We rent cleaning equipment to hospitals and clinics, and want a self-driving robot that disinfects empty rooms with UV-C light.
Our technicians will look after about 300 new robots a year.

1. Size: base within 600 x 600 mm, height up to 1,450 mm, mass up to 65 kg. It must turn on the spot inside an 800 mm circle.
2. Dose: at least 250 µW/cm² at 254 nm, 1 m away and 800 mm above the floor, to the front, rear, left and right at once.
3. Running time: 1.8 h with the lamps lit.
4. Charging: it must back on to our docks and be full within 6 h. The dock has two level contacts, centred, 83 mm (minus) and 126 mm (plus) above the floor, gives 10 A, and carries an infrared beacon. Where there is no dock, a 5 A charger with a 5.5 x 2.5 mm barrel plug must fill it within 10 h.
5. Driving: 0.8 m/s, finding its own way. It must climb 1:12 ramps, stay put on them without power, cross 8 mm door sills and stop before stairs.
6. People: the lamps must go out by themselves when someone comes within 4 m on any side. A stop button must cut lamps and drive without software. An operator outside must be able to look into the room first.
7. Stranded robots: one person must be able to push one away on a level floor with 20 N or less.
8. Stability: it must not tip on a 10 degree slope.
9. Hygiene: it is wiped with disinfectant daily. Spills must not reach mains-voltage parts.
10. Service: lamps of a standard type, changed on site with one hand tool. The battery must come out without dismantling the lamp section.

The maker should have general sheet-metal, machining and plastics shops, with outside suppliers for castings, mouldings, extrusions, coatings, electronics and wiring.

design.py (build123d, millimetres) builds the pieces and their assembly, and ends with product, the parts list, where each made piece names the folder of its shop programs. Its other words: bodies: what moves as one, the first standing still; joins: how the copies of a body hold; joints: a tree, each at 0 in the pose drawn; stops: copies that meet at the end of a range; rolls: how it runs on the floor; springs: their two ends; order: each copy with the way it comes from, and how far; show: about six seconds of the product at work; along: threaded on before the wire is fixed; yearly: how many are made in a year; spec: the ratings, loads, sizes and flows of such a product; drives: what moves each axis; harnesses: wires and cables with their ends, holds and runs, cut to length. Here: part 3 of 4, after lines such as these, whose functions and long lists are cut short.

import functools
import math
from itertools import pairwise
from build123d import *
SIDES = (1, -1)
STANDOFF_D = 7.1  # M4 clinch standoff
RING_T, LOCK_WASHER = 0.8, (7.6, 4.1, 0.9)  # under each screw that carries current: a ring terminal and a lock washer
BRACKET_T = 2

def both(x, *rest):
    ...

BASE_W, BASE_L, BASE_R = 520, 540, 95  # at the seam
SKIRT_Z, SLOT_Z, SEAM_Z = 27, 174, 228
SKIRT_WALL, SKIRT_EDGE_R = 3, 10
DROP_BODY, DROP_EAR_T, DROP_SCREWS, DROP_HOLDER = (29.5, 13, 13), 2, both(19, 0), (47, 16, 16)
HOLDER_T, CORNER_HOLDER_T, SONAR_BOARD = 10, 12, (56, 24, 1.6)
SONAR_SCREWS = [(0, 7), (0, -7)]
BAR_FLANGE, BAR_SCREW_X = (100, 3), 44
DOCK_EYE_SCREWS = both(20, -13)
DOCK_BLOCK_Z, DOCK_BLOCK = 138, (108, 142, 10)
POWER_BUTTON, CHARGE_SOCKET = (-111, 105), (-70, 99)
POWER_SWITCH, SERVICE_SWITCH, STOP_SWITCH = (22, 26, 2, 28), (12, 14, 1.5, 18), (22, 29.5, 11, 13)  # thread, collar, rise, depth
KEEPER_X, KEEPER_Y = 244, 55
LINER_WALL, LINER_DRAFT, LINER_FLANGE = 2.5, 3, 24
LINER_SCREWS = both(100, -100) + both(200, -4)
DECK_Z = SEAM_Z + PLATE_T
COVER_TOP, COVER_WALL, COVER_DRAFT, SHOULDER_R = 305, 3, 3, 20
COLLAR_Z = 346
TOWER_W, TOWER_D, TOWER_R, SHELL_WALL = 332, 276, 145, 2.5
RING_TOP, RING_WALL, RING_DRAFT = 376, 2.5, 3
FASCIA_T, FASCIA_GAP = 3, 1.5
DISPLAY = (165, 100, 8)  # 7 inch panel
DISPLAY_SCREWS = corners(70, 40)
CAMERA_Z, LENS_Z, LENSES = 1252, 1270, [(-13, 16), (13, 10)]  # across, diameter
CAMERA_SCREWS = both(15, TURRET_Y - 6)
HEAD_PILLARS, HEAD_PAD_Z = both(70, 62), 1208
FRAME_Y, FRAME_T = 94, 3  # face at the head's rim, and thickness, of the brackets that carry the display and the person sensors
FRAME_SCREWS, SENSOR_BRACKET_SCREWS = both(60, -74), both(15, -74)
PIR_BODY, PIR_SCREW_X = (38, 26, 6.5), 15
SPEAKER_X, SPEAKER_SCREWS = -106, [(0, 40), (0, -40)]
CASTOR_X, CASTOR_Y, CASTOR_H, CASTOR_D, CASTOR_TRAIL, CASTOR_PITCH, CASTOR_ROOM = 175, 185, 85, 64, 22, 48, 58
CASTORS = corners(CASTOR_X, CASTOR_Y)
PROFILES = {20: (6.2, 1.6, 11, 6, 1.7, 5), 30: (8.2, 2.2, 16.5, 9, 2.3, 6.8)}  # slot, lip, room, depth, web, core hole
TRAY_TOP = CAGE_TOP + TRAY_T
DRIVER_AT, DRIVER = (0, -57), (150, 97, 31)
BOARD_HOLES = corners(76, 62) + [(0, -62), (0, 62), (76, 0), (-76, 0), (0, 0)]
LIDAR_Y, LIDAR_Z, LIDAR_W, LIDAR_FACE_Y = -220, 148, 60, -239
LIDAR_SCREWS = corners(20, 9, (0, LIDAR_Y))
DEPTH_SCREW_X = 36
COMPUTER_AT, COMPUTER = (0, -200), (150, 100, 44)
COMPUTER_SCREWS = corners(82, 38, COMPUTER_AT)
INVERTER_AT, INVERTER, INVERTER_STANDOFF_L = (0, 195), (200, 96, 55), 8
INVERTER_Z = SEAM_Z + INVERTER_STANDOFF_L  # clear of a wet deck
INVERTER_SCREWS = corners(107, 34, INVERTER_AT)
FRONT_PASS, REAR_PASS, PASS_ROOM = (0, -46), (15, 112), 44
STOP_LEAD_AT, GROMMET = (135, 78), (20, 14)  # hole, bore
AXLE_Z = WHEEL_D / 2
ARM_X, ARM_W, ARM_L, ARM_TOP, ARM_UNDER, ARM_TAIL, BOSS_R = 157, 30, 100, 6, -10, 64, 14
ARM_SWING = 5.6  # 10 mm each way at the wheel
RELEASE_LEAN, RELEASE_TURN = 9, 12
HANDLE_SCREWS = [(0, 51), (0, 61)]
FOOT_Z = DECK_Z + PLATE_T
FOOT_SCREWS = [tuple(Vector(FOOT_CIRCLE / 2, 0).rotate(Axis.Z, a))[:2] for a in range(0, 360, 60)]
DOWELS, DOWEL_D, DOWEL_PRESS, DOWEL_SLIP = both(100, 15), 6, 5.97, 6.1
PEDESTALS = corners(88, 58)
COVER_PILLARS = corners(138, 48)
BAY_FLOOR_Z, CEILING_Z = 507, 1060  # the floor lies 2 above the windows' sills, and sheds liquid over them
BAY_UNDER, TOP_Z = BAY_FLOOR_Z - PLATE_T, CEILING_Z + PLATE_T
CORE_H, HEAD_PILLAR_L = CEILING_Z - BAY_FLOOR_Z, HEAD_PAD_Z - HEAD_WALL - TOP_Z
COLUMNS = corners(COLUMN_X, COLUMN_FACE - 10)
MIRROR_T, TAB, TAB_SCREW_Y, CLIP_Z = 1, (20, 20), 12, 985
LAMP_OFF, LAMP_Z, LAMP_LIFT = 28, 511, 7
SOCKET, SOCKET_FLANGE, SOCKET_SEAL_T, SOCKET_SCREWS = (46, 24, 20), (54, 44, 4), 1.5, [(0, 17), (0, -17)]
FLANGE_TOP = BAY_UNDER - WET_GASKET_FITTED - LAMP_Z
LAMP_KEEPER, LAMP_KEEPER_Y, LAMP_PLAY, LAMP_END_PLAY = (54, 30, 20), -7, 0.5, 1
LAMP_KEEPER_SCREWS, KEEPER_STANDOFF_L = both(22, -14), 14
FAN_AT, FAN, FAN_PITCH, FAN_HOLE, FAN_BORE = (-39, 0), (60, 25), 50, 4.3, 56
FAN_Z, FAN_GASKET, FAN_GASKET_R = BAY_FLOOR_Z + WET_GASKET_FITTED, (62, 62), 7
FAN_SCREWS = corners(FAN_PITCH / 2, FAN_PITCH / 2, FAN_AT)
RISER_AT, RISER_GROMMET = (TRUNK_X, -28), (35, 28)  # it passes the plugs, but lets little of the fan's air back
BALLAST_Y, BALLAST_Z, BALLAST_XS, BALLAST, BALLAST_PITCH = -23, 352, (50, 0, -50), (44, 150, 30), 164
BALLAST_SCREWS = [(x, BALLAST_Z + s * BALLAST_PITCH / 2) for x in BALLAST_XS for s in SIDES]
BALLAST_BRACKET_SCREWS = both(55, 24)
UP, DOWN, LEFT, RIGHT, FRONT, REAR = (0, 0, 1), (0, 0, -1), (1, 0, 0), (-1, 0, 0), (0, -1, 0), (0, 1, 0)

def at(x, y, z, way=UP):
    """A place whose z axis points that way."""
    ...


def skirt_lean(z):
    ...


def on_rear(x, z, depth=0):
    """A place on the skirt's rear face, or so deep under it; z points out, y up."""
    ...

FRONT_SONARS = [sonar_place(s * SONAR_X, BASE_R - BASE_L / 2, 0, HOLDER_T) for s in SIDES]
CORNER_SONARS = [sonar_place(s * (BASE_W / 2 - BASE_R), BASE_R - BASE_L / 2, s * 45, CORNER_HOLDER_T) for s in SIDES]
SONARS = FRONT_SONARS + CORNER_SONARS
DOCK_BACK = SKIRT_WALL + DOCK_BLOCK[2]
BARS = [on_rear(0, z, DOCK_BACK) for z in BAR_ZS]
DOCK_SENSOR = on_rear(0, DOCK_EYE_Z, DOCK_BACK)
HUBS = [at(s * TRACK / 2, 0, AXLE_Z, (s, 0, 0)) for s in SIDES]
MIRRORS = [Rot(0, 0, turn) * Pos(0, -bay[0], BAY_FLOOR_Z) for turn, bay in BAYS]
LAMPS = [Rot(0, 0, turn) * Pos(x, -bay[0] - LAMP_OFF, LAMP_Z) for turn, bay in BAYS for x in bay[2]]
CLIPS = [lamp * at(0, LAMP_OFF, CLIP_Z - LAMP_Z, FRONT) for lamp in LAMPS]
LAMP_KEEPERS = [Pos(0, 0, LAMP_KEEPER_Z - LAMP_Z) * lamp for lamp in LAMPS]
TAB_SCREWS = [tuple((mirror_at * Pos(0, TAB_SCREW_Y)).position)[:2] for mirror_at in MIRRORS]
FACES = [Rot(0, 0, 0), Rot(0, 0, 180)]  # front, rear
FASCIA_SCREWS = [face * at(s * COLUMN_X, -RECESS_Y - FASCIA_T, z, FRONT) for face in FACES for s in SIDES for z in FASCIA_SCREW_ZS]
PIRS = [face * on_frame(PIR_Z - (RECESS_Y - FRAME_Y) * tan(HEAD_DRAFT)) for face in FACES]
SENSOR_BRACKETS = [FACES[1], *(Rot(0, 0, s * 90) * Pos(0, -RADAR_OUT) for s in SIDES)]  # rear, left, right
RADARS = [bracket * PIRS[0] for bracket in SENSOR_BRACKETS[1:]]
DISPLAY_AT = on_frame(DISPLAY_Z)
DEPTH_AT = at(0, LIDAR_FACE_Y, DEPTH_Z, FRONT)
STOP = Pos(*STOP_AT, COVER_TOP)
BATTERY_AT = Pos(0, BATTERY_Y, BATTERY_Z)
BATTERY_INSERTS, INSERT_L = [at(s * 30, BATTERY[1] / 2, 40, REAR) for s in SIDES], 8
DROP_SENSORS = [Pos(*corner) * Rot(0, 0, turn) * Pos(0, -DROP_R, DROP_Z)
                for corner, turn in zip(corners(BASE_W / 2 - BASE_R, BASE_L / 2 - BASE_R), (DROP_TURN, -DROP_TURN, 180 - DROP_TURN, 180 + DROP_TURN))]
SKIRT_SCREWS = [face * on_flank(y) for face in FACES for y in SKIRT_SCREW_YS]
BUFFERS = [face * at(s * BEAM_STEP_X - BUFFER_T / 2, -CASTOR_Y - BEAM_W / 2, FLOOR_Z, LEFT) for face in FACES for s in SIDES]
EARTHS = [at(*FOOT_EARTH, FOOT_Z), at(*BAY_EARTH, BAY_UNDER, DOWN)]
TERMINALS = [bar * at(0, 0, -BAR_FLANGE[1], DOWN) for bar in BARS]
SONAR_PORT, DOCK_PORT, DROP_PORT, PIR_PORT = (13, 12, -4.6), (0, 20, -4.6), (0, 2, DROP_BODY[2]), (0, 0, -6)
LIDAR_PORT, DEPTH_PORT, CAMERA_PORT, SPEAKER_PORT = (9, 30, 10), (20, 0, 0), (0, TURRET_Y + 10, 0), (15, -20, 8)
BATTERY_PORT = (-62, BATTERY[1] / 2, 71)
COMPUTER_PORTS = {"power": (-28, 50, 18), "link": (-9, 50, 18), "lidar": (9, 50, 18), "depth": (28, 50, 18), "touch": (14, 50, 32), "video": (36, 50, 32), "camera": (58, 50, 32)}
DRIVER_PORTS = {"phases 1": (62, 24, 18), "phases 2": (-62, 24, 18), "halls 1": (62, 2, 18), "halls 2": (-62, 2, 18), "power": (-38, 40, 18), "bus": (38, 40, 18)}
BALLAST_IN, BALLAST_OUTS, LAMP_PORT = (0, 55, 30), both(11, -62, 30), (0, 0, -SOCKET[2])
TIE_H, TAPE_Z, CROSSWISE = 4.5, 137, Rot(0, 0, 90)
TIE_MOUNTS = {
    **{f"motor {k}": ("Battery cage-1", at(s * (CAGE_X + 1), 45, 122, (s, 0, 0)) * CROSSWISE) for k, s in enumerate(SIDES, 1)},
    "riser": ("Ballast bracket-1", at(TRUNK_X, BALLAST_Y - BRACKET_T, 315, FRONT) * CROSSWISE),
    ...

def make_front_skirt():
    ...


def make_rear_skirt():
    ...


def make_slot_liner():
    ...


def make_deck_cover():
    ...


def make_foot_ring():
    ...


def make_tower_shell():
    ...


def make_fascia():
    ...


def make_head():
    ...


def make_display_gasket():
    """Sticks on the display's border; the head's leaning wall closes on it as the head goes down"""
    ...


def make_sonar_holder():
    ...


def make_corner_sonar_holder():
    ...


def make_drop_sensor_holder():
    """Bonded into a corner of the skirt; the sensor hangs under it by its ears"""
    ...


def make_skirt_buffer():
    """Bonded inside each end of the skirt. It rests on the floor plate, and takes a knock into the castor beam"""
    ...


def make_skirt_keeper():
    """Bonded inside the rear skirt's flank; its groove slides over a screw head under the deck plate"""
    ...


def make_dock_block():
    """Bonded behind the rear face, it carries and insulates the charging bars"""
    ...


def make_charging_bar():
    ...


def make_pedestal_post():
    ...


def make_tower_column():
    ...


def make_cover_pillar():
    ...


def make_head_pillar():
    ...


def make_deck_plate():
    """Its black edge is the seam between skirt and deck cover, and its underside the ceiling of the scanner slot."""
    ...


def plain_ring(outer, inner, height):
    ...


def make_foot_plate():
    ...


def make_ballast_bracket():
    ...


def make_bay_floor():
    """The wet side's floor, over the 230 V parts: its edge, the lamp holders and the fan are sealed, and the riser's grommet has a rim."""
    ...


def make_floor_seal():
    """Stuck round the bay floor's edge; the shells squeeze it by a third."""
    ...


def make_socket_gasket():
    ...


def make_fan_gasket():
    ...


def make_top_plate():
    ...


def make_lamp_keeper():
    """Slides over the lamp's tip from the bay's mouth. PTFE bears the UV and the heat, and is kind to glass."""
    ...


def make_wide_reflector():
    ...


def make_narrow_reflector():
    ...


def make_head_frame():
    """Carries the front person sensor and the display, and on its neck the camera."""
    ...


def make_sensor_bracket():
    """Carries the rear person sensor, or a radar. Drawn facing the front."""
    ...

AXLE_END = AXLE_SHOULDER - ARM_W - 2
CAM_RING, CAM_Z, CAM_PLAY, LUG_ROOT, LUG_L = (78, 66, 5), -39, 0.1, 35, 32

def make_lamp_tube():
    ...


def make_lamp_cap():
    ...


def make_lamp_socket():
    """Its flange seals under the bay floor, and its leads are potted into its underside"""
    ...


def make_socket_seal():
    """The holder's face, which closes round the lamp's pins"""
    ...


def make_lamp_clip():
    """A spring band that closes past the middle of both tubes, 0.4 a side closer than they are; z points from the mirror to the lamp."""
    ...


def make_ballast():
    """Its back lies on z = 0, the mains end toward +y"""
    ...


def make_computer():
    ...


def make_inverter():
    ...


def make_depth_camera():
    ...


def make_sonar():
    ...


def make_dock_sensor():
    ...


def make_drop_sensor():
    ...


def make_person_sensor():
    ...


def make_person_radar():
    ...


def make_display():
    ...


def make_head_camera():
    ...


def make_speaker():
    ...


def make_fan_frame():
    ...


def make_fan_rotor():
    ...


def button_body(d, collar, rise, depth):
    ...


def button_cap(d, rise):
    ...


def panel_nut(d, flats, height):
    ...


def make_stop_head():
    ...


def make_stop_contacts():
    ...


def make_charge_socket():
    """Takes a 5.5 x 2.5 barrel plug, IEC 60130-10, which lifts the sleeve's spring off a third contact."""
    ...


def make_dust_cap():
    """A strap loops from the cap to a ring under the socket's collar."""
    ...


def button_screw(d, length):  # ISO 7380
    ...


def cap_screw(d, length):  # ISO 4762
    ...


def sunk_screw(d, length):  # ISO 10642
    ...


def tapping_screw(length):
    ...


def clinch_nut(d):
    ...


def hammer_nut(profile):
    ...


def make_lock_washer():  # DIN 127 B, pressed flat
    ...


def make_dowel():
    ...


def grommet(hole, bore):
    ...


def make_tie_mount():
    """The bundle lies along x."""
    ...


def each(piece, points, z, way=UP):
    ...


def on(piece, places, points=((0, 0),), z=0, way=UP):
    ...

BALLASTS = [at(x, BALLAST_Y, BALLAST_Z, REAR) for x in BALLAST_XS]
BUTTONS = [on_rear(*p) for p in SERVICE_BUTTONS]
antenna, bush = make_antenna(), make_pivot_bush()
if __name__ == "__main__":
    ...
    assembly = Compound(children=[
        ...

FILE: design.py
        DEPTH_AT * make_depth_camera(),  # Depth camera-1
        *on(button_screw(3, 6), [DEPTH_AT], both(DEPTH_SCREW_X, 0), -BRACKET_T, DOWN),  # Depth camera screw
        Location((0, 0, 0)) * make_front_skirt(),  # Front skirt-1
        *on(make_sonar_holder(), FRONT_SONARS),  # Sonar holder
        *on(make_corner_sonar_holder(), CORNER_SONARS),  # Corner sonar holder
        *on(make_sonar(), SONARS),  # Sonar
        *on(tapping_screw(9.5), SONARS, SONAR_SCREWS, -SONAR_BOARD[2], DOWN),  # Sonar screw
        Location((0, 0, 0)) * make_rear_skirt(),  # Rear skirt-1
        *on(button_screw(4, 8), SKIRT_SCREWS),  # Skirt screw
        *on(make_skirt_buffer(), BUFFERS),  # Skirt buffer
        *on(make_drop_sensor_holder(), DROP_SENSORS),  # Drop sensor holder
        *on(make_drop_sensor(), DROP_SENSORS),  # Drop sensor
        *on(tapping_screw(9.5), DROP_SENSORS, DROP_SCREWS, way=DOWN),  # Drop sensor screw
        *on(make_skirt_keeper(), [Pos(s * KEEPER_X, KEEPER_Y) * face for s, face in zip(SIDES, FACES)], z=SEAM_Z),  # Skirt keeper
        *each(cap_screw(5, 6), both(KEEPER_X, KEEPER_Y), SEAM_Z, DOWN),  # Keeper screw
        on_rear(0, DOCK_BLOCK_Z, DOCK_BACK) * make_dock_block(),  # Dock block-1
        *on(make_charging_bar(), BARS),  # Charging bar
        *on(tapping_screw(9.5), BARS, both(BAR_SCREW_X, 0), -BAR_FLANGE[1], DOWN),  # Dock screw
        *on(make_lock_washer(), TERMINALS + EARTHS, z=RING_T),  # Lock washer
        *on(button_screw(4, 8), TERMINALS, z=RING_T + LOCK_WASHER[2]),  # Terminal screw
        DOCK_SENSOR * make_dock_sensor(),  # Dock sensor-1
        *on(tapping_screw(9.5), [DOCK_SENSOR], DOCK_EYE_SCREWS, -SONAR_BOARD[2], DOWN),  # Dock screw
        on_rear(*POWER_BUTTON) * button_body(*POWER_SWITCH),  # Power switch-1
        on_rear(*POWER_BUTTON) * button_cap(22, 2),  # Power switch button-1
        on_rear(*POWER_BUTTON, SKIRT_WALL) * panel_nut(22, 25, 4),  # Power switch nut-1
        *on(button_body(*SERVICE_SWITCH), BUTTONS),  # Service switch
        *on(button_cap(12, 1.5), BUTTONS),  # Service switch button
        *on(panel_nut(12, 14, 3), BUTTONS, z=-SKIRT_WALL),  # Service switch nut
        on_rear(*CHARGE_SOCKET) * make_charge_socket(),  # Charge socket-1
        on_rear(*CHARGE_SOCKET) * make_dust_cap(),  # Dust cap-1
        on_rear(*CHARGE_SOCKET, SKIRT_WALL) * panel_nut(12, 14, 4),  # Charge socket nut-1
        Location((0, 0, SEAM_Z)) * make_deck_plate(),  # Deck plate-1
        Location((*STOP_LEAD_AT, SEAM_Z)) * grommet(*GROMMET),  # Grommet-1
        Location((0, 0, 0)) * make_slot_liner(),  # Slot liner-1
        *each(button_screw(4, 8), LINER_SCREWS, SEAM_Z - LINER_WALL, DOWN),  # Liner screw
        Location((*COMPUTER_AT, DECK_Z)) * make_computer(),  # Computer-1
        *[at(s * COMPUTER[0] / 2, COMPUTER_AT[1], DECK_Z + 34, (s, 0, 0)) * antenna for s in SIDES],  # Antenna
        *each(button_screw(4, 6), COMPUTER_SCREWS, DECK_Z + 2),  # Case screw
        *each(plain_ring(STANDOFF_D, 4, INVERTER_STANDOFF_L), INVERTER_SCREWS, SEAM_Z),  # Inverter standoff
        Location((*INVERTER_AT, INVERTER_Z)) * make_inverter(),  # Inverter-1
        *each(button_screw(4, 6), INVERTER_SCREWS, INVERTER_Z + 2),  # Case screw
        *each(make_cover_pillar(), COVER_PILLARS, DECK_Z),  # Cover pillar

        *each(make_head_pillar(), HEAD_PILLARS, TOP_Z),  # Head pillar
        *each(button_screw(4, 12), COVER_PILLARS, SEAM_Z, DOWN),  # Pillar screw
        *each(button_screw(4, 12), HEAD_PILLARS, CEILING_Z, DOWN),  # Pillar screw
        Location((0, 0, 0)) * make_deck_cover(),  # Deck cover-1
        STOP * button_body(*STOP_SWITCH),  # Emergency stop-1
        STOP * make_stop_head(),  # Emergency stop head-1
        STOP * Pos(0, 0, -COVER_WALL) * panel_nut(22, 25, 6),  # Emergency stop nut-1
        STOP * make_stop_contacts(),  # Emergency stop contacts-1
        Location((0, 0, 0)) * make_foot_ring(),  # Foot ring-1
        *each(button_screw(4, 12), COVER_PILLARS, COLLAR_Z + RING_WALL),  # Cover screw
        Location((0, 0, DECK_Z)) * make_foot_plate(),  # Foot plate-1
        *each(make_dowel(), DOWELS, SEAM_Z),  # Dowel
        *each(clinch_nut(6), FOOT_SCREWS, SEAM_Z, DOWN),  # Foot nut
        *each(cap_screw(6, 16), FOOT_SCREWS, FOOT_Z),  # Foot screw
        *on(button_screw(4, 6), EARTHS, z=RING_T + LOCK_WASHER[2]),  # Earth screw
        *each(make_pedestal_post(), PEDESTALS, FOOT_Z),  # Pedestal post
        *each(button_screw(8, 20), PEDESTALS, DECK_Z, DOWN),  # Post screw
        *each(button_screw(8, 20), PEDESTALS, BAY_FLOOR_Z),  # Post screw
        Location((0, 0, 0)) * make_ballast_bracket(),  # Ballast bracket-1
        *each(button_screw(4, 6), BALLAST_BRACKET_SCREWS, FOOT_Z + BRACKET_T),  # Ballast bracket screw
        *on(make_ballast(), BALLASTS),  # Lamp ballast
        *[at(x, BALLAST_Y - BRACKET_T, z, FRONT) * clinch_nut(4) for x, z in BALLAST_SCREWS],  # Ballast nut
        *[at(x, BALLAST_Y + 1, z, REAR) * button_screw(4, 6) for x, z in BALLAST_SCREWS],  # Ballast screw
        Location((0, 0, BAY_UNDER)) * make_bay_floor(),  # Bay floor-1
        Location((0, 0, BAY_UNDER)) * make_floor_seal(),  # Floor seal-1
        Location((0, 0, CEILING_Z)) * make_top_plate(),  # Top plate-1
        *each(make_tower_column(), COLUMNS, BAY_FLOOR_Z),  # Tower column
        *each(button_screw(6, 16), COLUMNS, BAY_UNDER, DOWN),  # Column screw
        *each(button_screw(6, 16), COLUMNS, TOP_Z),  # Column screw
        *on(make_wide_reflector(), MIRRORS[:2]),  # Wide reflector
        *on(make_narrow_reflector(), MIRRORS[2:]),  # Narrow reflector
        *[at(*p, z, way) * clinch_nut(4) for p in TAB_SCREWS for z, way in ((BAY_FLOOR_Z + MIRROR_T, UP), (CEILING_Z - MIRROR_T, DOWN))],  # Reflector nut
        *each(button_screw(4, 10), TAB_SCREWS, BAY_UNDER, DOWN),  # Reflector screw
        *each(button_screw(4, 10), TAB_SCREWS, TOP_Z),  # Reflector screw
        *on(make_lamp_socket(), LAMPS),  # Lamp socket
        *on(make_socket_seal(), LAMPS),  # Socket seal
        *on(make_socket_gasket(), LAMPS, z=FLANGE_TOP),  # Socket gasket
        *on(button_screw(3, 10), LAMPS, SOCKET_SCREWS, FLANGE_TOP - SOCKET_FLANGE[2], DOWN),  # Socket screw
        *on(make_lamp_clip(), CLIPS),  # Lamp clip
        *on(clinch_nut(3), CLIPS, z=-MIRROR_T, way=DOWN),  # Clip nut
        *on(button_screw(3, 5), CLIPS, z=0.5),  # Clip screw
        *on(make_lamp_tube(), LAMPS),  # UV lamp
        *on(make_lamp_cap(), LAMPS),  # Lamp cap
        *on(make_lamp_keeper(), LAMP_KEEPERS),  # Lamp keeper
        *on(plain_ring(STANDOFF_D, 4, KEEPER_STANDOFF_L), LAMP_KEEPERS, LAMP_KEEPER_SCREWS, LAMP_KEEPER[2]),  # Lamp keeper standoff
        *on(button_screw(4, 25), LAMP_KEEPERS, LAMP_KEEPER_SCREWS, way=DOWN),  # Lamp keeper screw
        Location((*FAN_AT, BAY_FLOOR_Z)) * make_fan_gasket(),  # Fan gasket-1
        Location((*FAN_AT, FAN_Z)) * make_fan_frame(),  # Fan frame-1
        Location((*FAN_AT, FAN_Z)) * make_fan_rotor(),  # Fan rotor-1
        *each(button_screw(4, 35), FAN_SCREWS, FAN_Z + FAN[1]),  # Fan screw
        *on(make_tower_shell(), FACES),  # Tower shell
        *on(make_fascia(), FACES),  # Fascia
        *on(sunk_screw(3, 10), FASCIA_SCREWS),  # Fascia screw
        *on(hammer_nut(20), FASCIA_SCREWS, z=-FASCIA_T - SHELL_WALL - PROFILES[20][1]),  # Hammer nut
        Location((0, 0, 0)) * make_head_frame(),  # Head frame-1
        *on(make_sensor_bracket(), SENSOR_BRACKETS),  # Sensor bracket
        *each(button_screw(4, 8), FRAME_SCREWS, TOP_Z + FRAME_T),  # Frame screw
        *on(button_screw(4, 8), SENSOR_BRACKETS, SENSOR_BRACKET_SCREWS, TOP_Z + FRAME_T),  # Frame screw
        *on(make_person_sensor(), PIRS),  # Person sensor
        *on(make_person_radar(), RADARS),  # Person radar
        *on(button_screw(3, 8), PIRS + RADARS, both(PIR_SCREW_X, 0), -FRAME_T, DOWN),  # Person sensor screw
        DISPLAY_AT * make_display(),  # Display-1
        DISPLAY_AT * Pos(0, 0, DISPLAY[2]) * make_display_gasket(),  # Display gasket-1
        *on(button_screw(3, 8), [DISPLAY_AT], DISPLAY_SCREWS, -FRAME_T, DOWN),  # Display screw
        Location((0, 0, CAMERA_Z)) * make_head_camera(),  # Head camera-1
        *each(button_screw(3, 8), CAMERA_SCREWS, CAMERA_Z - FRAME_T, DOWN),  # Head camera screw
        Location((SPEAKER_X, 0, TOP_Z)) * make_speaker(),  # Speaker-1
        *on(button_screw(3, 6), [Pos(SPEAKER_X, 0)], SPEAKER_SCREWS, TOP_Z + 2),  # Speaker screw
        Location((0, 0, 0)) * make_head(),  # Head-1
        *each(button_screw(4, 12), HEAD_PILLARS, HEAD_PAD_Z),  # Cover screw
        *on(grommet(*RISER_GROMMET), [Pos(*RISER_AT, BAY_UNDER), Pos(*RISER_AT, CEILING_Z), Pos(*FRONT_PASS, DECK_Z), Pos(*REAR_PASS, SEAM_Z)]),  # Riser grommet
        *on(make_tie_mount(), [place for _, place in TIE_MOUNTS.values()]),  # Tie mount
    ])


# ======== The product

def copies(name, last, first=1):
    return [f"{name}-{k}" for k in range(first, last + 1)]


def share(name, k, count):
    """The k-th set of so many copies."""
    return copies(name, k * count, (k - 1) * count + 1)


def xyz(vector):
    return [round(c, 3) + 0 for c in vector]


def spot(place, point=(0, 0, 0)):
    return xyz((place * Pos(*point)).position)


def heading(place, way=UP):
    return xyz((place * Pos(*way)).position - place.position)


def made(material, finish, *names):
    return {name: {"folder": name.lower().replace(" ", "_"), "material": material, "finish": finish} for name in names}


def standard(size, *names, **more):
    return {name: {"bought": size, **more} for name in names}


def unit(title, *parts):
    """A bought unit from its parts: name, material, finish, grams, threads."""
    return {name: {"bought": title, "material": material, "finish": finish, "grams": grams, **({"threads": threads} if threads else {})} for name, material, finish, grams, *threads in parts}


def thread(male, d, pitch, start, end, x=0, y=0):
    return {"male": male, "d": d, "pitch": pitch, "from": [x, y, start], "to": [x, y, end]}


def tapped_m3(points):
    return [thread(False, 3, 0.5, 0, 6, x, y) for x, y in points]


PIECES = {
    **made("ABS", "white plastic", "Front skirt", "Rear skirt"),
    **made("ASA", "white paint", "Deck cover", "Tower shell"),
    **made("ASA", "#1b2238 paint", "Foot ring"),
    **made("ABS", "black plastic", "Slot liner", "Dock block", "Sonar holder", "Corner sonar holder", "Drop sensor holder", "Skirt keeper", "Skirt buffer"),
    **made("ASA", "black plastic", "Head"),
    **made("mild steel S235", "black paint", "Floor plate", "Release handle"),
    **made("mild steel S235", "zinc steel", "Battery cage", "Battery stop", "Board tray", "Lidar bracket", "Foot plate", "Ballast bracket", "Skirt rail"),
    **made("structural steel S355", "black paint", "Castor beam"),
    **made("structural steel S355", "zinc steel", "Axle cap"),
    **made("acetal (POM)", "black plastic", "Battery runner", "Runner end"),
    **made("aluminium 5052-H32", "black paint", "Deck plate", "Fascia"),
    **made("aluminium 5052-H32", "aluminium", "Bay floor", "Top plate", "Head frame", "Sensor bracket"),
    **made("aluminium 1050-H14", "polished aluminium", "Wide reflector", "Narrow reflector"),
    **made("aluminium 6063-T6", "aluminium", "Base post", "Pedestal post", "Tower column"),
    **made("aluminium 6061-T6", "aluminium", "Swing arm", "Pivot block", "Spring cap", "Cover pillar", "Head pillar"),
    **made("stainless steel 303", "stainless steel", "Pivot pin", "Guide rod"),
    **made("spring steel", "blackened steel", "Suspension spring"),
    **made("brass C360", "#4a4640 nickel", "Charging bar"),
    **made("rubber NR", "black rubber", "Bump stop"),
    **made("foam", "black foam", "Battery pad", "Display gasket"),
    **made("silicone", "light grey rubber", "Socket gasket", "Fan gasket"),
    **made("PTFE", "grey plastic", "Lamp keeper"),
    **made("FR4", "green", "Control board"),
    **unit("5.5 inch brushless hub motor 24 V 150 W, 4 N m rated, 10 N m peak, with Hall sensors, 1024 line encoder and spring-applied brake 4 N m, 20 to 30 V 11 W, with latching hand release",
           ("Hub motor axle", "steel", "steel", 170), ("Hub motor stator", "electrical steel", "steel", 700), ("Hub motor winding", "copper", "copper", 300),
           ("Hub motor encoder", "FR4", "green plastic", 15), ("Hub motor rotor", "steel", "black paint", 740), ("Hub motor magnets", "NdFeB", "nickel", 120),
           ("Hub motor cover", "aluminium", "aluminium", 100), ("Hub motor bearing", "bearing steel", "steel", 18), ("Tyre", "rubber", "black rubber", 250),
           ("Hub motor brake", "steel", "zinc steel", 600), ("Hub motor brake disc", "steel", "steel", 100),
           ("Hub motor release ring", "steel", "zinc steel", 67, *(thread(False, 4, 0.7, CAM_Z, CAM_Z + CAM_RING[2], x, y) for x, y in HANDLE_SCREWS))),
    **unit("swivel castor, top plate 60 x 60, 64 x 22 polyurethane, double ball race, 50 kg",
           ("Castor plate", "zinc steel", "zinc steel", 86), ("Castor fork", "zinc steel", "zinc steel", 107), ("Castor wheel", "polyurethane", "dark grey plastic", 70)),
    **unit("lithium-ion battery pack 25.2 V 38 Ah with 50 A protection board, fuse and thermistor",
           ("Battery", "lithium-ion cells in a steel case", "#2a5db0 paint", 8000,
            *({"male": False, "d": 5, "pitch": 0.8, "from": spot(insert), "to": spot(insert, (0, 0, -INSERT_L))} for insert in BATTERY_INSERTS))),
    **unit("two-channel hub motor servo driver 24 V, 2 x 15 A, RS-485", ("Motor driver", "aluminium", "dark grey paint", 450)),
    **unit("fanless x86 computer 9 to 36 V 25 W with Wi-Fi", ("Computer", "aluminium", "dark grey paint", 900), ("Antenna", "TPE", "black plastic", 10)),
    **unit("sine inverter 24 V to 230 V 500 W, isolated output, with insulation monitor that switches it off at the first fault, remote enable, overload and thermal cut-out", ("Inverter", "aluminium", "aluminium", 1200)),
    **unit("electronic lamp ballast 230 V, 2 x 55 W, with lamp plugs", ("Lamp ballast", "steel", "white paint", 280)),
    **unit("UV-C twin-tube lamp 55 W, 254 nm, 2G11, ozone-free, with shatter-retaining FEP film", ("UV lamp", "glass", "#d9f4ff glass", 105), ("Lamp cap", "PBT", "white plastic", 29)),
    **unit("splash-proof lamp holder 2G11, ceramic, 2 A 500 V, with silicone face and potted leads",
           ("Lamp socket", "ceramic", "white ceramic", 48), ("Socket seal", "silicone", "light grey rubber", 2)),
    "Lamp clip": {"bought": "spring clip for 2G11 twin-tube lamps", "material": "stainless spring steel 301", "finish": "stainless steel", "grams": 4, "flexible": True},
    **unit("single-plane lidar 905 nm, 20 m, USB 5 V 2.5 W", ("Lidar", "PC", "black plastic", 190, *tapped_m3((x, y - LIDAR_Y) for x, y in LIDAR_SCREWS))),
    **unit("depth camera with gyro, USB 5 V 2 W", ("Depth camera", "aluminium", "black plastic", 60, *tapped_m3(both(DEPTH_SCREW_X, 0)))),
    **unit("thermal and colour camera module, USB 5 V 1.5 W", ("Head camera", "aluminium", "black plastic", 95, *tapped_m3(CAMERA_SCREWS))),
    **unit("7 inch touch display 1024 x 600, HDMI with audio amplifier, USB 5 V 4 W", ("Display", "glass", "#3f6fa8 plastic", 260, *tapped_m3(DISPLAY_SCREWS))),
    **unit("passive infrared person sensor 5 V, 5 m, 180 degree dome, output high while nobody moves", ("Person sensor", "HDPE", "#c9d2d6 plastic", 12, *tapped_m3(both(PIR_SCREW_X, 0)))),
    **unit("24 GHz radar presence sensor 5 V 0.4 W, 5 m, 120 degrees, output high while nobody is there", ("Person radar", "ABS", "black plastic", 9, *tapped_m3(both(PIR_SCREW_X, 0)))),
    **unit("ultrasonic range sensor 40 kHz, I2C, 5 V", ("Sonar", "FR4", "black plastic", 12)),
    **unit("infrared docking sensor 5 V, two receivers and a sender", ("Dock sensor", "FR4", "black plastic", 12)),
    **unit("infrared distance sensor 5 V, 2 to 15 cm", ("Drop sensor", "ABS", "black plastic", 4)),
    **unit("boxed loudspeaker 4 ohm 3 W", ("Speaker", "ABS", "black plastic", 28)),
    **unit("60 mm fan with brushless motor 24 V 2 W, 38 m3/h", ("Fan frame", "PBT", "black plastic", 38), ("Fan rotor", "PBT", "dark grey plastic", 18)),
    **unit("domed red stop button for a 22 mm hole, latching, two NC contacts 24 V 3 A",
           ("Emergency stop", "PA6", "light grey plastic", 14, thread(True, 22, 1.5, -13, -0.5)), ("Emergency stop head", "PA6", "red plastic", 9),
           ("Emergency stop nut", "PA6", "grey plastic", 4, thread(False, 22, 1.5, -6, 0)), ("Emergency stop contacts", "PA6", "grey plastic", 28)),
    **unit("panel push button 22 mm, latching, flush, 5 A, black",
           ("Power switch", "aluminium", "black paint", 18, thread(True, 22, 1, 0, -16)), ("Power switch button", "aluminium", "black paint", 3),
           ("Power switch nut", "brass", "nickel", 5, thread(False, 22, 1, 0, -4))),
    **unit("panel push button 12 mm, momentary, flush, 2 A, black",
           ("Service switch", "aluminium", "dark grey paint", 5, thread(True, 12, 0.75, 0, -12)), ("Service switch button", "aluminium", "dark grey paint", 0.8),
           ("Service switch nut", "brass", "nickel", 1.1, thread(False, 12, 0.75, 0, -3))),
    **unit("DC barrel socket, panel 5.5 x 2.5, M12, 30 V 5 A, with break contact and dust cap",
           ("Charge socket", "PA6", "black plastic", 3, thread(True, 12, 1, 0, -14)), ("Dust cap", "rubber", "dark grey rubber", 0.7),
           ("Charge socket nut", "brass", "nickel", 2, thread(False, 12, 1, 0, -4))),
    **unit("flanged composite bush 10 x 12 x 9, flange 18", ("Pivot bush", "mild steel strip with sintered bronze and PTFE lining", "tin-plated steel", 3.4)),
    **unit("M3 T-slot nut 10 x 5.8 for 6 mm slots, with spring ball", ("Hammer nut", "mild steel", "zinc steel", 1.3, thread(False, 3, 0.5, 1.3, -3.1))),
    **unit("M5 T-slot nut 15 x 7.8 for 8 mm slots, with spring ball", ("Tray nut", "mild steel", "zinc steel", 3.7, thread(False, 5, 0.8, 1.5, -4.3))),
    **unit("spring lock washer M4, DIN 127 B, 4.1 x 7.6 x 0.9", ("Lock washer", "zinc steel", "zinc steel", 0.2)),
    **unit("rubber grommet for a 20 mm hole, 20 x 14, 5 mm panel", ("Grommet", "rubber", "black rubber", 2.5)),
    **unit("EPDM grommet for a 35 mm hole, 35 x 28, 5 mm panel", ("Riser grommet", "rubber EPDM", "black rubber", 5)),
    **unit("self-adhesive silicone sponge strip, closed cell, 3 thick and 5 wide, by the metre", ("Floor seal", "foam", "light grey foam", 4)),
    **unit("self-adhesive cable tie mount 19 x 19", ("Tie mount", "PA6", "black plastic", 0.7)),
    # Machine screws are bought with a locking patch, DIN 267-28, but for the four that sit on lock washers
    **standard("ISO7380 M3x5", "Clip screw", "Peg screw"),
    **standard("ISO7380 M3x6", "Board screw", "Lidar screw", "Depth camera screw", "Speaker screw"),
    **standard("ISO7380 M3x8", "Person sensor screw", "Display screw", "Head camera screw"),
    **standard("ISO7380 M3x10", "Socket screw"),
    **standard("ISO7380 M4x6", "Earth screw", finish="zinc steel"),
    **standard("ISO7380 M4x8", "Terminal screw", finish="zinc steel"),
    **standard("ISO7380 M4x6", "Case screw", "Ballast screw", "Ballast bracket screw", "Rail screw"),
    **standard("ISO7380 M4x8", "Skirt screw", finish="white paint"),
    **standard("ISO7380 M4x8", "Liner screw", "Frame screw"),
    **standard("ISO7380 M4x10", "Reflector screw", "Handle screw"),
    **standard("ISO7380 M4x12", "Pillar screw", "Cover screw", finish="blackened steel"),
    **standard("ISO7380 M4x25", "Lamp keeper screw"),
    **standard("ISO7380 M4x35", "Fan screw"),
    **standard("ISO7380 M5x8", "Cage screw", "Tray screw", "Battery screw"),
    **standard("ISO7380 M5x12", "Guide rod screw"),
    **standard("ISO7380 M5x14", "Battery stop screw", "Lidar bracket screw"),
    **standard("ISO7380 M6x8", "Castor screw"),
    **standard("ISO7380 M6x12", "Beam screw"),
    **standard("ISO7380 M6x16", "Pivot block screw", "Column screw"),
    **standard("ISO7380 M8x20", "Post screw"),
    **standard("ISO4762 M5x6", "Keeper screw"),
    **standard("ISO4762 M5x20", "Axle cap screw"),
    **standard("ISO4762 M5x50", "Spring cap screw"),
    **standard("ISO4762 M6x16", "Foot screw"),
    **standard("ISO10642 M3x10", "Fascia screw", finish="blackened steel"),
    **standard("TAPPING 2.9x9.5", "Sonar screw", "Dock screw", "Drop sensor screw"),
    **standard("TAPPING 2.9x13", "Runner screw"),
    **standard("ISO10511 M4", "Driver nut"),
    **standard("ISO7089 M3", "Peg washer"),
    **standard("CLINCH M3", "Clip nut"),
    **standard("CLINCH M4", "Ballast nut", "Reflector nut", "Rail nut"),
    **standard("CLINCH M6", "Foot nut"),
    **standard("STUD M4x10", "Driver stud"),
    **standard("STANDOFF M3x4", "Tray peg"),
    **standard("STANDOFF M3x10", "Standoff"),
    **standard("STANDOFF M4x8", "Inverter standoff"),
    **standard("STANDOFF M4x14", "Lamp keeper standoff"),
    **standard("ISO2338 6x10", "Dowel", "Pivot dowel"),
    **standard("DIN6799 8", "E-clip"),
}

WHEELS = {1: "left", 2: "right"}
PRESSED = {"stop button": ("Emergency stop head-1", STOP, 5), "power button": ("Power switch button-1", on_rear(*POWER_BUTTON), 1.5),
           "reset button": ("Service switch button-1", BUTTONS[0], 1.5), "release button": ("Service switch button-2", BUTTONS[1], 1.5)}


def hub_fixed(k):
    return [f"Hub motor {part}-{k}" for part in ("axle", "stator", "winding", "encoder", "brake")]


def hub_turning(k):
    return [f"Hub motor {part}-{k}" for part in ("rotor", "magnets", "cover", "brake disc")] + share("Hub motor bearing", k, 2) + [f"Tyre-{k}"]


def hinge(name, carrier, point, axis, **more):
    return {"name": name, "type": "hinge", "on": carrier, "moves": name, "at": list(point), "axis": list(axis), **more}


BODIES = {
    "frame": ["Floor plate-1"],
    **{f"{side} arm": [f"Swing arm-{k}", f"Axle cap-{k}", *share("Pivot bush", k, 2), *share("Axle cap screw", k, 4), *hub_fixed(k)] for k, side in WHEELS.items()},
    **{f"{side} wheel": hub_turning(k) for k, side in WHEELS.items()},
    **{f"{side} release": [f"Hub motor release ring-{k}", f"Release handle-{k}", *share("Handle screw", k, 2)] for k, side in WHEELS.items()},
    **{f"swivel {k}": [f"Castor fork-{k}"] for k in range(1, 5)},
    **{f"castor {k}": [f"Castor wheel-{k}"] for k in range(1, 5)},
    "fan": ["Fan rotor-1"],
    **{name: [copy] for name, (copy, _, _) in PRESSED.items()},
}

JOINTS = [
    # the lower half of an arm's range is for dips in the floor
    *[hinge(f"{side} arm", "frame", (s * ARM_X, -ARM_L, AXLE_Z), LEFT, range=[-ARM_SWING, ARM_SWING]) for s, side in zip(SIDES, WHEELS.values())],
    *[hinge(f"{side} wheel", f"{side} arm", spot(hub), LEFT) for hub, side in zip(HUBS, WHEELS.values())],
    *[hinge(f"{side} release", f"{side} arm", spot(HUBS[k - 1], (0, 0, CAM_Z)), LEFT, range=[0, RELEASE_TURN], holds_by=[f"Hub motor release ring-{k}", f"Hub motor brake-{k}"])
      for k, side in WHEELS.items()],
    *[hinge(f"swivel {k}", "frame", (x, y, CASTOR_H), UP) for k, (x, y) in enumerate(CASTORS, 1)],
    *[hinge(f"castor {k}", f"swivel {k}", (x, y + CASTOR_TRAIL, CASTOR_D / 2), LEFT) for k, (x, y) in enumerate(CASTORS, 1)],
    hinge("fan", "frame", (*FAN_AT, FAN_Z + FAN[1] / 2), UP),
    *[{"name": name, "type": "slide", "on": "frame", "moves": name, "at": spot(place), "axis": heading(place, DOWN), "range": [0, travel]} for name, (_, place, travel) in PRESSED.items()],
]

REFLECTORS = copies("Wide reflector", 2) + copies("Narrow reflector", 2)
BAY_LAMPS = [(1, 2), (3, 4), (5,), (6,)]
HOLDERS = copies("Sonar holder", 2) + copies("Corner sonar holder", 2)
MOUNTS = {name: f"Tie mount-{k}" for k, name in enumerate(TIE_MOUNTS, 1)}

# "glue" is solvent cement between pieces of ABS, contact cement on the bump stops, and their own adhesive backs on pad, display gasket, floor seal and tie mounts;
# nuts, studs and standoffs clinch as they are pressed
JOINS = [
    *[[bush, f"Swing arm-{k}", "press"] for k in WHEELS for bush in share("Pivot bush", k, 2)],
    *[[f"Hub motor axle-{k}", f"Axle cap-{k}", "clamp"] for k in WHEELS],
    *[[f"Bump stop-{k}", "Floor plate-1", "glue"] for k in WHEELS],
    *[[f"Bump stop-{k + 2}", f"Spring cap-{k}", "glue"] for k in WHEELS],
    *[[peg, "Battery cage-1", "press"] for peg in copies("Tray peg", 2)],
    *[[part, "Board tray-1", "press"] for part in copies("Standoff", len(BOARD_HOLES)) + copies("Driver stud", 4)],
    *[[dowel, "Floor plate-1", "press"] for dowel in copies("Pivot dowel", 4)],
    *[[nut, f"Skirt rail-{k}", "press"] for k in WHEELS for nut in share("Rail nut", k, 3)],
    ["Battery pad-1", "Battery stop-1", "glue"],
    ["Display gasket-1", "Display-1", "glue"],
    ["Floor seal-1", "Bay floor-1", "glue"],
    *[[part, skirt, "glue"] for k, skirt in enumerate(("Front skirt-1", "Rear skirt-1"), 1) for part in share("Skirt buffer", k, 2) + share("Drop sensor holder", k, 2)],
    *[[holder, "Front skirt-1", "glue"] for holder in HOLDERS],
    *[[part, "Rear skirt-1", "glue"] for part in ["Dock block-1", *copies("Skirt keeper", 2)]],
    *[[part, "Deck plate-1", "press"] for part in copies("Dowel", 2) + copies("Foot nut", 6) + copies("Inverter standoff", 4)],
    *[[standoff, "Top plate-1", "press"] for standoff in copies("Lamp keeper standoff", 12)],
    *[[nut, "Ballast bracket-1", "press"] for nut in copies("Ballast nut", 6)],
    *[[nut, sheet, "press"] for k, sheet in enumerate(REFLECTORS, 1) for nut in share("Reflector nut", k, 2)],
    *[[f"Clip nut-{k}", sheet, "press"] for sheet, lamps in zip(REFLECTORS, BAY_LAMPS) for k in lamps],
    *[[f"UV lamp-{k}", f"Lamp clip-{k}", "clamp"] for k in range(1, 7)],
    *[[MOUNTS[name], carrier, "glue"] for name, (carrier, _) in TIE_MOUNTS.items()],
]


def put(names, way=UP, travel=30):
    return {"put": [names] if isinstance(names, str) else names, "from": list(way), "travel": travel}


def group(name, first, *steps, way=UP, travel=150):
    """What is built aside on its first piece, and then put in."""
    return [{"group": name, "steps": [{"put": [first]}, *steps]}, put(f"@{name}", way, travel)]


def mounts_on(carrier):
    return [put(MOUNTS[name], heading(place), 10) for name, (on_copy, place) in TIE_MOUNTS.items() if on_copy == carrier]


def castor_steps(k):
    castors = [put([f"Castor {part}-{n}" for part in ("plate", "fork", "wheel")], DOWN, 60) for n in (2 * k - 1, 2 * k)]
    return group(f"castors {k}", f"Castor beam-{k}", *castors, put(share("Castor screw", k, 8), DOWN), *mounts_on(f"Castor beam-{k}"), travel=60)


def wheel_steps(k):
    outward, inward = (LEFT, RIGHT)[::SIDES[k - 1]]
    return [*group(f"{WHEELS[k]} drive", f"Swing arm-{k}", put(f"Pivot bush-{2 * k - 1}", LEFT), put(f"Pivot bush-{2 * k}", RIGHT),
                   put([*hub_fixed(k), *hub_turning(k), f"Hub motor release ring-{k}"]), put(f"Axle cap-{k}"), put(share("Axle cap screw", k, 4)),
                   put(f"Release handle-{k}"), put(share("Handle screw", k, 2), inward)),
            put(f"Pivot pin-{k}", outward, 70), put(f"E-clip-{k}", UP, 25)]


def reflector_steps(k):
    sheet, lamps, place = REFLECTORS[k - 1], BAY_LAMPS[k - 1], MIRRORS[k - 1]
    return group(f"bay {k}", sheet, put(f"Reflector nut-{2 * k - 1}"), put(f"Reflector nut-{2 * k}", DOWN),
                 *[put([f"{part}-{n}" for n in lamps], heading(place, way), 60) for part, way in (("Clip nut", REAR), ("Lamp clip", FRONT), ("Clip screw", FRONT))],
                 *mounts_on(sheet), way=heading(place, FRONT), travel=100)


def skirt_steps(k):
    """The buffers and drop sensors of a half of the skirt."""
    corners_of_half = [(n, heading(DROP_SENSORS[n - 1], REAR)) for n in (2 * k - 1, 2 * k)]
    return [put(share("Skirt buffer", k, 2), (REAR, FRONT)[k - 1]),
            *[put(f"{part}-{n}", inward) for n, inward in corners_of_half for part in ("Drop sensor holder", "Drop sensor")], put(share("Drop sensor screw", k, 4), DOWN)]


def sensor_steps(k, sensor):
    place = SENSOR_BRACKETS[k - 1] * PIRS[0]
    return group(f"sensor {k}", f"Sensor bracket-{k}", put(sensor, heading(place)), put(share("Person sensor screw", k + 1, 2), heading(place, DOWN)))


OUTSIDE, INSIDE = heading(DOCK_SENSOR), heading(DOCK_SENSOR, DOWN)

# Service. Its keeper off, a lamp comes out through its bay. A skirt is unscrewed at its flanks, drawn out 130, unplugged and taken off.
# Rear skirt off: battery plug, fuses, battery, and the board's plugs for all that is on the deck. Both skirts off: board tray, wheels and sensors.
# Head off: display, cameras and radars. Shells off: ballasts, sockets and the plugs of tower and stop button; the deck cover then lifts 110 up the pedestal, clear of computer and inverter.
# Rear mirror out: fan. To renew the deck cover or the foot ring, the core is unplugged, and a long key through the top plate takes out its four M8 screws.
ORDER = [
    {"put": ["Floor plate-1"]},
    *castor_steps(1), *castor_steps(2), put(copies("Beam screw", 8), DOWN, 20),
    put(copies("Pivot dowel", 4)), put(copies("Pivot block", 2)), put(copies("Pivot block screw", 4), DOWN, 20),
    put(copies("Guide rod", 2)), put(copies("Guide rod screw", 2), DOWN, 20), put(copies("Bump stop", 2), UP, 80),
    *wheel_steps(1), *wheel_steps(2),
    put(copies("Suspension spring", 2), UP, 70),
    *[step for k in WHEELS for step in group(f"spring cap {k}", f"Spring cap-{k}", put(f"Bump stop-{k + 2}", DOWN), travel=60)],
    put(copies("Spring cap screw", 2), UP, 55),
    *[step for k in WHEELS for step in group(f"rail {k}", f"Skirt rail-{k}", put(share("Rail nut", k, 3), heading(SKIRT_SCREWS[3 * k - 1], DOWN)))], put(copies("Rail screw", 8)),
    *group("scanner", "Lidar bracket-1", put("Lidar-1"), put(copies("Lidar screw", 4), DOWN), put("Depth camera-1", FRONT), put(copies("Depth camera screw", 2), REAR),
           *mounts_on("Lidar bracket-1")),
    put(copies("Lidar bracket screw", 2)),
    put(copies("Battery runner", 2) + copies("Runner end", 2)), put(copies("Runner screw", 8), DOWN, 20),
    *group("front stop", "Battery stop-1", put("Battery pad-1", REAR)), put(copies("Battery stop screw", 2)),
    *group("cage", "Battery cage-1", put(copies("Tray peg", 2), DOWN), put(copies("Peg washer", 2)), put(copies("Peg screw", 2)), *mounts_on("Battery cage-1")),
    put(copies("Cage screw", 4)),
    put(copies("Base post", 4)), put(copies("Post screw", 4), DOWN, 22), put(copies("Tray nut", 2), UP, 110), *mounts_on("Base post-1"),
    *group("tray", "Board tray-1", put(copies("Standoff", len(BOARD_HOLES)) + copies("Driver stud", 4), DOWN), put("Motor driver-1"), put(copies("Driver nut", 4)),
           put("Control board-1"), put(copies("Board screw", len(BOARD_HOLES))), way=REAR, travel=400),
    put(copies("Tray screw", 2), REAR),
    *group("deck", "Deck plate-1", put(copies("Foot nut", 6) + copies("Inverter standoff", 4), DOWN), put(copies("Dowel", 2)), put(["Grommet-1", "Riser grommet-4"]),
           put("Slot liner-1", DOWN), put(copies("Liner screw", len(LINER_SCREWS)) + copies("Keeper screw", 2), DOWN),
           put(copies("Cover pillar", 4)), put(copies("Pillar screw", 4), DOWN), *mounts_on("Deck plate-1")),
    put(share("Post screw", 2, 4)),
    put(["Computer-1", *copies("Antenna", 2)]), put("Inverter-1"), put(copies("Case screw", 8)),
    *group("pedestal", "Foot plate-1", put("Riser grommet-3"),
           *group("ballasts", "Ballast bracket-1", put(copies("Ballast nut", 6), FRONT), put(copies("Lamp ballast", 3), REAR), put(copies("Ballast screw", 6), REAR), *mounts_on("Ballast bracket-1")),
           put(copies("Ballast bracket screw", 2)), put(copies("Pedestal post", 4)), put(share("Post screw", 3, 4), DOWN),
           *mounts_on("Pedestal post-3"), *mounts_on("Pedestal post-4"), put("Lock washer-3"), put("Earth screw-1")),
    put(copies("Foot screw", 6)),
    *group("deck cover", "Deck cover-1", put(["Emergency stop-1", "Emergency stop head-1"]), put("Emergency stop nut-1", DOWN), put("Emergency stop contacts-1", DOWN),
           *mounts_on("Deck cover-1"), travel=280),
    put("Foot ring-1", UP, 170), put(copies("Cover screw", 4)),
    *group("core", "Bay floor-1", {"put": ["Floor seal-1"], "in_place": "wound"}, put("Riser grommet-1"), put("Fan gasket-1"), put(["Fan frame-1", "Fan rotor-1"]), put(copies("Fan screw", 4), UP, 40),
           put(copies("Tower column", 4)), put(copies("Column screw", 4), DOWN),
           *[put(copies("Hammer nut", 12)[k::3], UP, CORE_H) for k in range(3)],
           *[step for k in range(1, 5) for step in reflector_steps(k)], put(copies("Reflector screw", 4), DOWN),
           put(copies("Socket gasket", 6), DOWN), *[put([f"Lamp socket-{k}", f"Socket seal-{k}"], DOWN) for k in range(1, 7)], put(copies("Socket screw", 12), DOWN),
           *mounts_on("Bay floor-1"), put("Lock washer-4", DOWN), put("Earth screw-2", DOWN)),
    put(share("Post screw", 4, 4), UP, CORE_H + 25),
    *group("top plate", "Top plate-1", put(copies("Lamp keeper standoff", 12)), put("Riser grommet-2"), put(copies("Head pillar", 2)), put(copies("Pillar screw", 6, 5), DOWN),
           *mounts_on("Top plate-1")),
    put(share("Column screw", 2, 4) + share("Reflector screw", 2, 4)),
    *group("head frame", "Head frame-1", put("Head camera-1"), put(copies("Head camera screw", 2), DOWN), put(["Display-1", "Person sensor-1"], heading(DISPLAY_AT)),
           put(copies("Display screw", 4) + copies("Person sensor screw", 2), heading(DISPLAY_AT, DOWN)), put("Display gasket-1", FRONT), *mounts_on("Head frame-1")),
    *sensor_steps(1, "Person sensor-2"), *sensor_steps(2, "Person radar-1"), *sensor_steps(3, "Person radar-2"),
    put("Speaker-1"), put(copies("Frame screw", 8) + copies("Speaker screw", 2)),
    *group("battery", "Battery-1", put("Battery stop-2", REAR), put(copies("Battery screw", 2), REAR), way=REAR, travel=420), put(share("Battery stop screw", 2, 2)),
    *group("front skirt", "Front skirt-1", *skirt_steps(1), *mounts_on("Front skirt-1"),
           *[put(part, heading(place, DOWN)) for k, place in enumerate(SONARS, 1) for part in (HOLDERS[k - 1], f"Sonar-{k}", share("Sonar screw", k, 2))], way=FRONT, travel=320),
    *group("rear skirt", "Rear skirt-1", *skirt_steps(2), put("Skirt keeper-1", RIGHT), put("Skirt keeper-2", LEFT), put("Dock block-1", INSIDE), *mounts_on("Dock block-1"),
           put(["Dock sensor-1", *copies("Charging bar", 2)], INSIDE), put(copies("Lock washer", 2), INSIDE), put(copies("Dock screw", 6) + copies("Terminal screw", 2), INSIDE),
           put(["Power switch-1", "Power switch button-1"], OUTSIDE), put(["Charge socket-1", "Dust cap-1"], OUTSIDE),
           *[put([f"Service switch-{k}", f"Service switch button-{k}"], OUTSIDE) for k in (1, 2)],
           put(["Power switch nut-1", "Charge socket nut-1", *copies("Service switch nut", 2)], INSIDE), way=REAR, travel=260),
    *[put(share("Skirt screw", k, 3), heading(SKIRT_SCREWS[3 * k - 1])) for k in WHEELS],
    *[put(part, way, 150) for k, way in ((1, FRONT), (2, REAR)) for part in (f"Tower shell-{k}", f"Fascia-{k}", share("Fascia screw", k, 6))],
    put("Head-1", UP, 180), put(copies("Cover screw", 6, 5), UP, 40),
    *[{"put": [f"UV lamp-{k}", f"Lamp cap-{k}"], "path": [[0, 0, LAMP_LIFT], heading(lamp, (0, -90, 0))]} for k, lamp in enumerate(LAMPS, 1)],
    *[put(f"Lamp keeper-{k}", heading(lamp, FRONT), 60) for k, lamp in enumerate(LAMPS, 1)],
    *[{"put": share("Lamp keeper screw", k, 2), "path": [[0, 0, -27], heading(lamp, (0, -60, 0))]} for k, lamp in enumerate(LAMPS, 1)],
]


# ======== Wiring
#
# Rails, with their currents on an empty battery. Battery 21 to 29.4 V (J1), charged through F3 15 A.
#   DOCK 10 A: bars, J17, Q6. The pack's 38 Ah take 3.9 h and the taper while the computer sleeps, 4.9 h while it runs.
#   SOCKET 5 A: J4, F7 7 A, D1; overnight, where there is no dock. A plug in it opens PLUG, which cuts the drive and lets the brakes close.
# The pack gives 21 A while the robot doses and 9 A while it drives; all rails at their peaks together take 39 A, under its 50 A protection.
#   LAMPS 19 A: F2 25 A, K1 and K2, shunt R30, J2, inverter (enabled from J7); 230 V 1.6 A to three ballasts, and four leads to each lamp.
#     PE bonds the inverter, the ballasts, the foot plate and the bay floor to each other; a battery robot has no lead to the ground.
#     The inverter's insulation monitor measures from L and N to PE.
#   DRIVE 6 A, 17 A peak: F1 15 A, K3, J3, motor driver; from it the phases, Hall sensors and encoder of each hub motor. RS-485 and enable on J11.
#   BRAKE 0.8 A: F4 5 A, F6, and K4 or the release button; a brake in each hub motor (J14, J16), which closes without it unless its handle is forward.
#   +24V 2.2 A: F4, power switch (J5). Q7 passes it as +24V_PC to the computer (J9), whose USB ports feed lidar, cameras and display, and talk to the board (J10).
#   +24V_AUX 0.3 A: F5; fan (J12), and the stop button (J8). One contact drops K1 and K2; the other K3, K4 and the driver's enable.
#   +5V 0.7 A: U4; sonars and front drop sensors (J13), person sensors and radars (J12), dock sensor, rear drop sensors and reset button (J6).
# Leads under the deck are tied to it on the bench, and those in the core to their mirror. The leads of the chassis are plugged before the deck goes on.
# Rings, ferrules and bare ends are all made off on the bench; only plugs are closed where pedestal, deck cover, core and skirts meet the robot.

THIN, SUPPLE = "AWG26 ", "AWG26 silicone "
COMPUTER_PLACE, INVERTER_PLACE, DRIVER_PLACE = Pos(*COMPUTER_AT, DECK_Z), Pos(*INVERTER_AT, INVERTER_Z), Pos(*DRIVER_AT, TRAY_TOP)


def header(ref):
    return {"board": "Control board-1", "ref": ref}


def port(copy, by, place, point, out, row=LEFT, **more):
    return {"on": copy, "by": by, "at": spot(place, point), "out": heading(place, out), "row": heading(place, row), **more}


def computer_port(name, by="USB-A"):
    return port("Computer-1", by, COMPUTER_PLACE, COMPUTER_PORTS[name], REAR)


def driver_port(name, by, row=LEFT):
    return port("Motor driver-1", by, DRIVER_PLACE, DRIVER_PORTS[name], UP, row)

def ties(bundle, *names, **more):
    return {name: {"tie": MOUNTS[name], "at": spot(TIE_MOUNTS[name][1], (0, 0, TIE_H + bundle / 2)), "along": heading(TIE_MOUNTS[name][1], LEFT), **more} for name in names}


def inline(by, copy, point, out, mates):
    """One half of a plug pair between two harnesses."""
    return {"on": copy, "by": by, "at": list(point), "out": list(out), "row": list(LEFT), "mates": mates}


def later(step, items):
    """These ends or holds are closed at that step."""
    return {name: {**item, "after": step} for name, item in items.items()}


def tape(k, x, z):
    """On the end wall of the front or the rear skirt."""
    return {"by": "tape", "on": ("Front skirt-1", "Rear skirt-1")[k - 1], "along": list(LEFT), "at": xyz((x, SIDES[k - 1] * (skirt_lean(z) + SKIRT_WALL + 1.6 - BASE_L / 2), z))}


def breakout(point, along):
    return {"at": list(point), "along": list(along)}


def leads(a, b, size, *nets, first=1, amps=0.1):
    """Wires pin by pin; each net is given with its colour."""
    return [[net.split()[0], f"{a}.{first + k}", f"{b}.{k + 1}", size + net.split()[1], amps] for k, net in enumerate(nets)]


def harness(name, after, ends, runs, wires=(), holds=None, cables=()):
    return {"name": name, "after": after, "ends": ends, "holds": holds or {}, "runs": runs, "wires": list(wires), "cables": list(cables)}


def usb(a, b, amps):
    return {"kind": "USB cable", "d": 3.5, "from": a, "to": b, "amps": amps}


def motor_lead(k):
    s, tie = SIDES[k - 1], f"motor {k}"
    return harness(
        f"Motor {WHEELS[k]}", "@tray",
        {"hub": port(f"Hub motor axle-{k}", "lead", HUBS[k - 1], (0, 0, AXLE_END), DOWN, pitch=0.6),
         "phases": driver_port(f"phases {k}", "MR30", REAR), "halls": driver_port(f"halls {k}", "JST PH 7", REAR), "brake": header(("J14", "J16")[k - 1])},
        [{"via": ["hub", 110, tie, 115, [s * 92, 35, 180], "y"], "cover": "braid"}, ["y", 50, "phases"], ["y", 95, [s * 62, -45, 198], "halls"], [tie, 95, [s * 92, 20, 172], "brake"]],
        leads("hub", "phases", "AWG18 silicone ", f"U{k} yellow", f"V{k} green", f"W{k} blue", amps=6)
        + leads("hub", "halls", SUPPLE, f"HALL{k}+ red", f"HU{k} yellow", f"HV{k} green", f"HW{k} blue", f"ENC_A{k} white", f"ENC_B{k} grey", f"HALL{k}- black", first=4)
        + leads("hub", "brake", SUPPLE, "BRAKE orange", "GND black", first=11, amps=0.6),
        {**ties(7.2, tie), "y": breakout((s * 70, 0, 198), FRONT)})


def lamp_leads(name, outlets, runs, holds=None):
    """Outlets: each lamp's ballast, and which socket of it. Every lead hangs in a drip loop under its plug."""
    ends, wires = {}, []
    for k, (ballast, n) in outlets.items():
        ends[f"lamp {k}"] = port(f"Lamp socket-{k}", "lead", LAMPS[k - 1], LAMP_PORT, DOWN, pitch=2)
        ends[f"plug {k}"] = port(f"Lamp ballast-{ballast}", "Mini-Fit 2x2", BALLASTS[ballast - 1], BALLAST_OUTS[n - 1], UP, keyed="all six outlets are alike", after="@core")
        wires += leads(f"plug {k}", f"lamp {k}", "0.5 mm2 PTFE ", f"L{k}A red", f"L{k}B red", f"L{k}C white", f"L{k}D white", amps=0.55)
    return harness(name, CORE_ON_BENCH, ends, runs, wires, holds)


def sensor_leads(a, b, signal, first=1):
    return leads(a, b, THIN, "+5V red", f"{signal} yellow", "GND black", first=first)


def drop_ports(k):
    return {f"d{n}": port(f"Drop sensor-{n}", "JST PH 3", DROP_SENSORS[n - 1], DROP_PORT, UP) for n in (2 * k - 1, 2 * k)}


def tower_plugs(out, other, *names):
    return {name: {**inline(TOWER_PLUGS[name][0], "Ballast bracket-1", (TOWER_PLUGS[name][1], TOWER_PLUG_Y, TOWER_PLUG_Z), out, f"{other}.{name}"), "keyed": "by labels"} for name in names}


def through_plug(wires, *headers):
    """The board's side of a plug pair: its pins go in turn to the pins of these headers."""
    pins = [f"{name}.{k}" for name, count in headers for k in range(1, count + 1)]
    return [[net, pin, plug, *rest] for pin, (net, plug, _, *rest) in zip(pins, wires)]


MAINS = ("L brown", "N blue", "PE green-yellow")
BOND_WIRE = "0.75 mm2 600 V green-yellow"
DECK_ON_BENCH, PEDESTAL_ON_BENCH, COVER_ON_BENCH, MIRROR_ON_BENCH, CORE_ON_BENCH = (MOUNTS[name] for name in ("panel", "bond", "collar", "core 4", "lamp leads"))
TOWER_PLUG_Y, TOWER_PLUG_Z = -33, 400  # a row on the back of the ballast bracket
TOWER_PLUGS = {"video plug": ("HDMI", 36), "touch plug": ("USB-A", 16), "camera plug": ("USB-A", 56), "sensor plug": ("Micro-Fit 2x6", -6), "fan plug": ("JST SM 2", -24)}
HEAD_PLUGS = list(TOWER_PLUGS)[:4]
FRONT_PLUG, REAR_PLUG = ("Micro-Fit 2x5", "Castor beam-1", (136, -198, 99)), ("Micro-Fit 2x10", "Deck plate-1", (-30, 218, 218))
DOCK_PLUG, STOP_PLUG, BOND_PLUG = ("XT30", "Deck plate-1", (0, 222, 218)), ("Micro-Fit 2x2", "Pedestal post-3", (109, 54, 365)), ("Superseal 1", "Pedestal post-4", (-66, 58, 430))
WATCH = {"p1": "PIR1", "p2": "PIR2", "r1": "RADAR1", "r2": "RADAR2"}
STOP_WIRES = ("AWG22 ", "UNPLUGGED brown", "STOP_DRIVE orange", "+24V_AUX red", "STOP_LAMP violet")
SONAR_BUS = ("AWG28 ", "+5V red", "SDA white", "SCL yellow", "GND black")
FRONT_WIRES = leads("plug", "s3", *SONAR_BUS, amps=0.3) + sensor_leads("plug", "d1", "DROP1", 5) + sensor_leads("plug", "d2", "DROP2", 8)
REAR_WIRES = [["PLUG", "plug.1", "socket.1", "AWG22 white", 0.1], ["GND", "plug.2", "socket.2", "AWG18 silicone black", 5], ["SOCKET", "plug.3", "socket.3", "AWG18 silicone red", 5],
              *leads("plug", "power", "AWG20 ", "SWITCH red", "+24V orange", first=4, amps=2.2),
              *leads("plug", "dock", THIN, "+5V red", "IR_L white", "IR_R yellow", "IR_TX green", "GND black", first=6),
              *leads("plug", "button1", THIN, "RESTART grey", "GND black", first=11), *leads("plug", "button2", THIN, "RELEASE violet", "BRAKE_IN orange", first=13, amps=1.1),
              *sensor_leads("plug", "d3", "DROP3", 15), *sensor_leads("plug", "d4", "DROP4", 18)]
DOCK_WIRES = [["GND", "dock plug.1", "bar2.1", "AWG16 silicone black", 10], ["DOCK", "dock plug.2", "bar1.1", "AWG16 silicone red", 10]]
WATCH_WIRES = [wire for k, (end, signal) in enumerate(WATCH.items()) for wire in sensor_leads("sensor plug", end, signal, 3 * k + 1)]

HARNESSES = [
    harness("Battery", "@battery",
            {"board": {**header("J1"), "keyed": "pins on the board; the inverter's outlet has sockets"}, "pack": port("Battery-1", "XT60", BATTERY_AT, BATTERY_PORT, REAR)},
            [["board", 150, [-58, 155, 196], [-60, 188, 150], "pack"]], leads("board", "pack", "AWG12 silicone ", "GND black", "BAT red", amps=28)),
    harness("Driver supply", "Control board-1", {"board": header("J3"), "driver": driver_port("power", "XT30", RIGHT)},
            [["board", 65, "driver"]], leads("board", "driver", "AWG16 silicone ", "GND black", "DRIVE red", amps=12)),
    harness("Driver bus", "Control board-1", {"board": header("J11"), "driver": driver_port("bus", "JST XH 4")},
            [{"via": ["board", 65, "driver"], "cover": "twisted"}], leads("board", "driver", THIN, "BUS_A white", "BUS_B green", "GND black", "STOP_DRIVE orange")),
    *map(motor_lead, WHEELS),
    harness("Computer", DECK_ON_BENCH,
            later("@pedestal", {"supply": header("J9"), "usb": header("J10"), "power": computer_port("power", "pluggable 3.81 2"), "link": computer_port("link")}),
            [["supply", 105, "computer rear", 85, "computer", 155, [-7, -48, 236], "power"], ["usb", 95, "computer rear"], ["computer", 140, [-2, -46, 236], "link"]],
            leads("supply", "power", "AWG22 ", "+24V_PC red", "GND black", amps=1.7), ties(5, "computer rear", "computer"),
            [{"kind": "4x0.08 USB cable", "d": 3.5, "from": "usb", "to": "link",
              "cores": [["USB_DM", "2", "2", "white", 0.1], ["USB_DP", "3", "3", "green", 0.1], ["GND", "4", "4", "black", 0.1]]}]),
    harness("Scanner", DECK_ON_BENCH,
            later("@pedestal", {"pc lidar": computer_port("lidar"), "lidar": port("Lidar-1", "USB-C", Pos(0, LIDAR_Y, LIDAR_Z), LIDAR_PORT, REAR),
                                "pc depth": computer_port("depth"), "depth": port("Depth camera-1", "USB-C", DEPTH_AT, DEPTH_PORT, DOWN)}),
            [["pc lidar", 175, [2, -51, 236], "scanner", 90, "lidar"], ["pc depth", 180, [8, -49, 236], "scanner"], ["scanner", 160, [24, -165, 150], "depth"]],
            holds=ties(6, "scanner"), cables=[usb("pc lidar", "lidar", 0.5), usb("pc depth", "depth", 0.4)]),
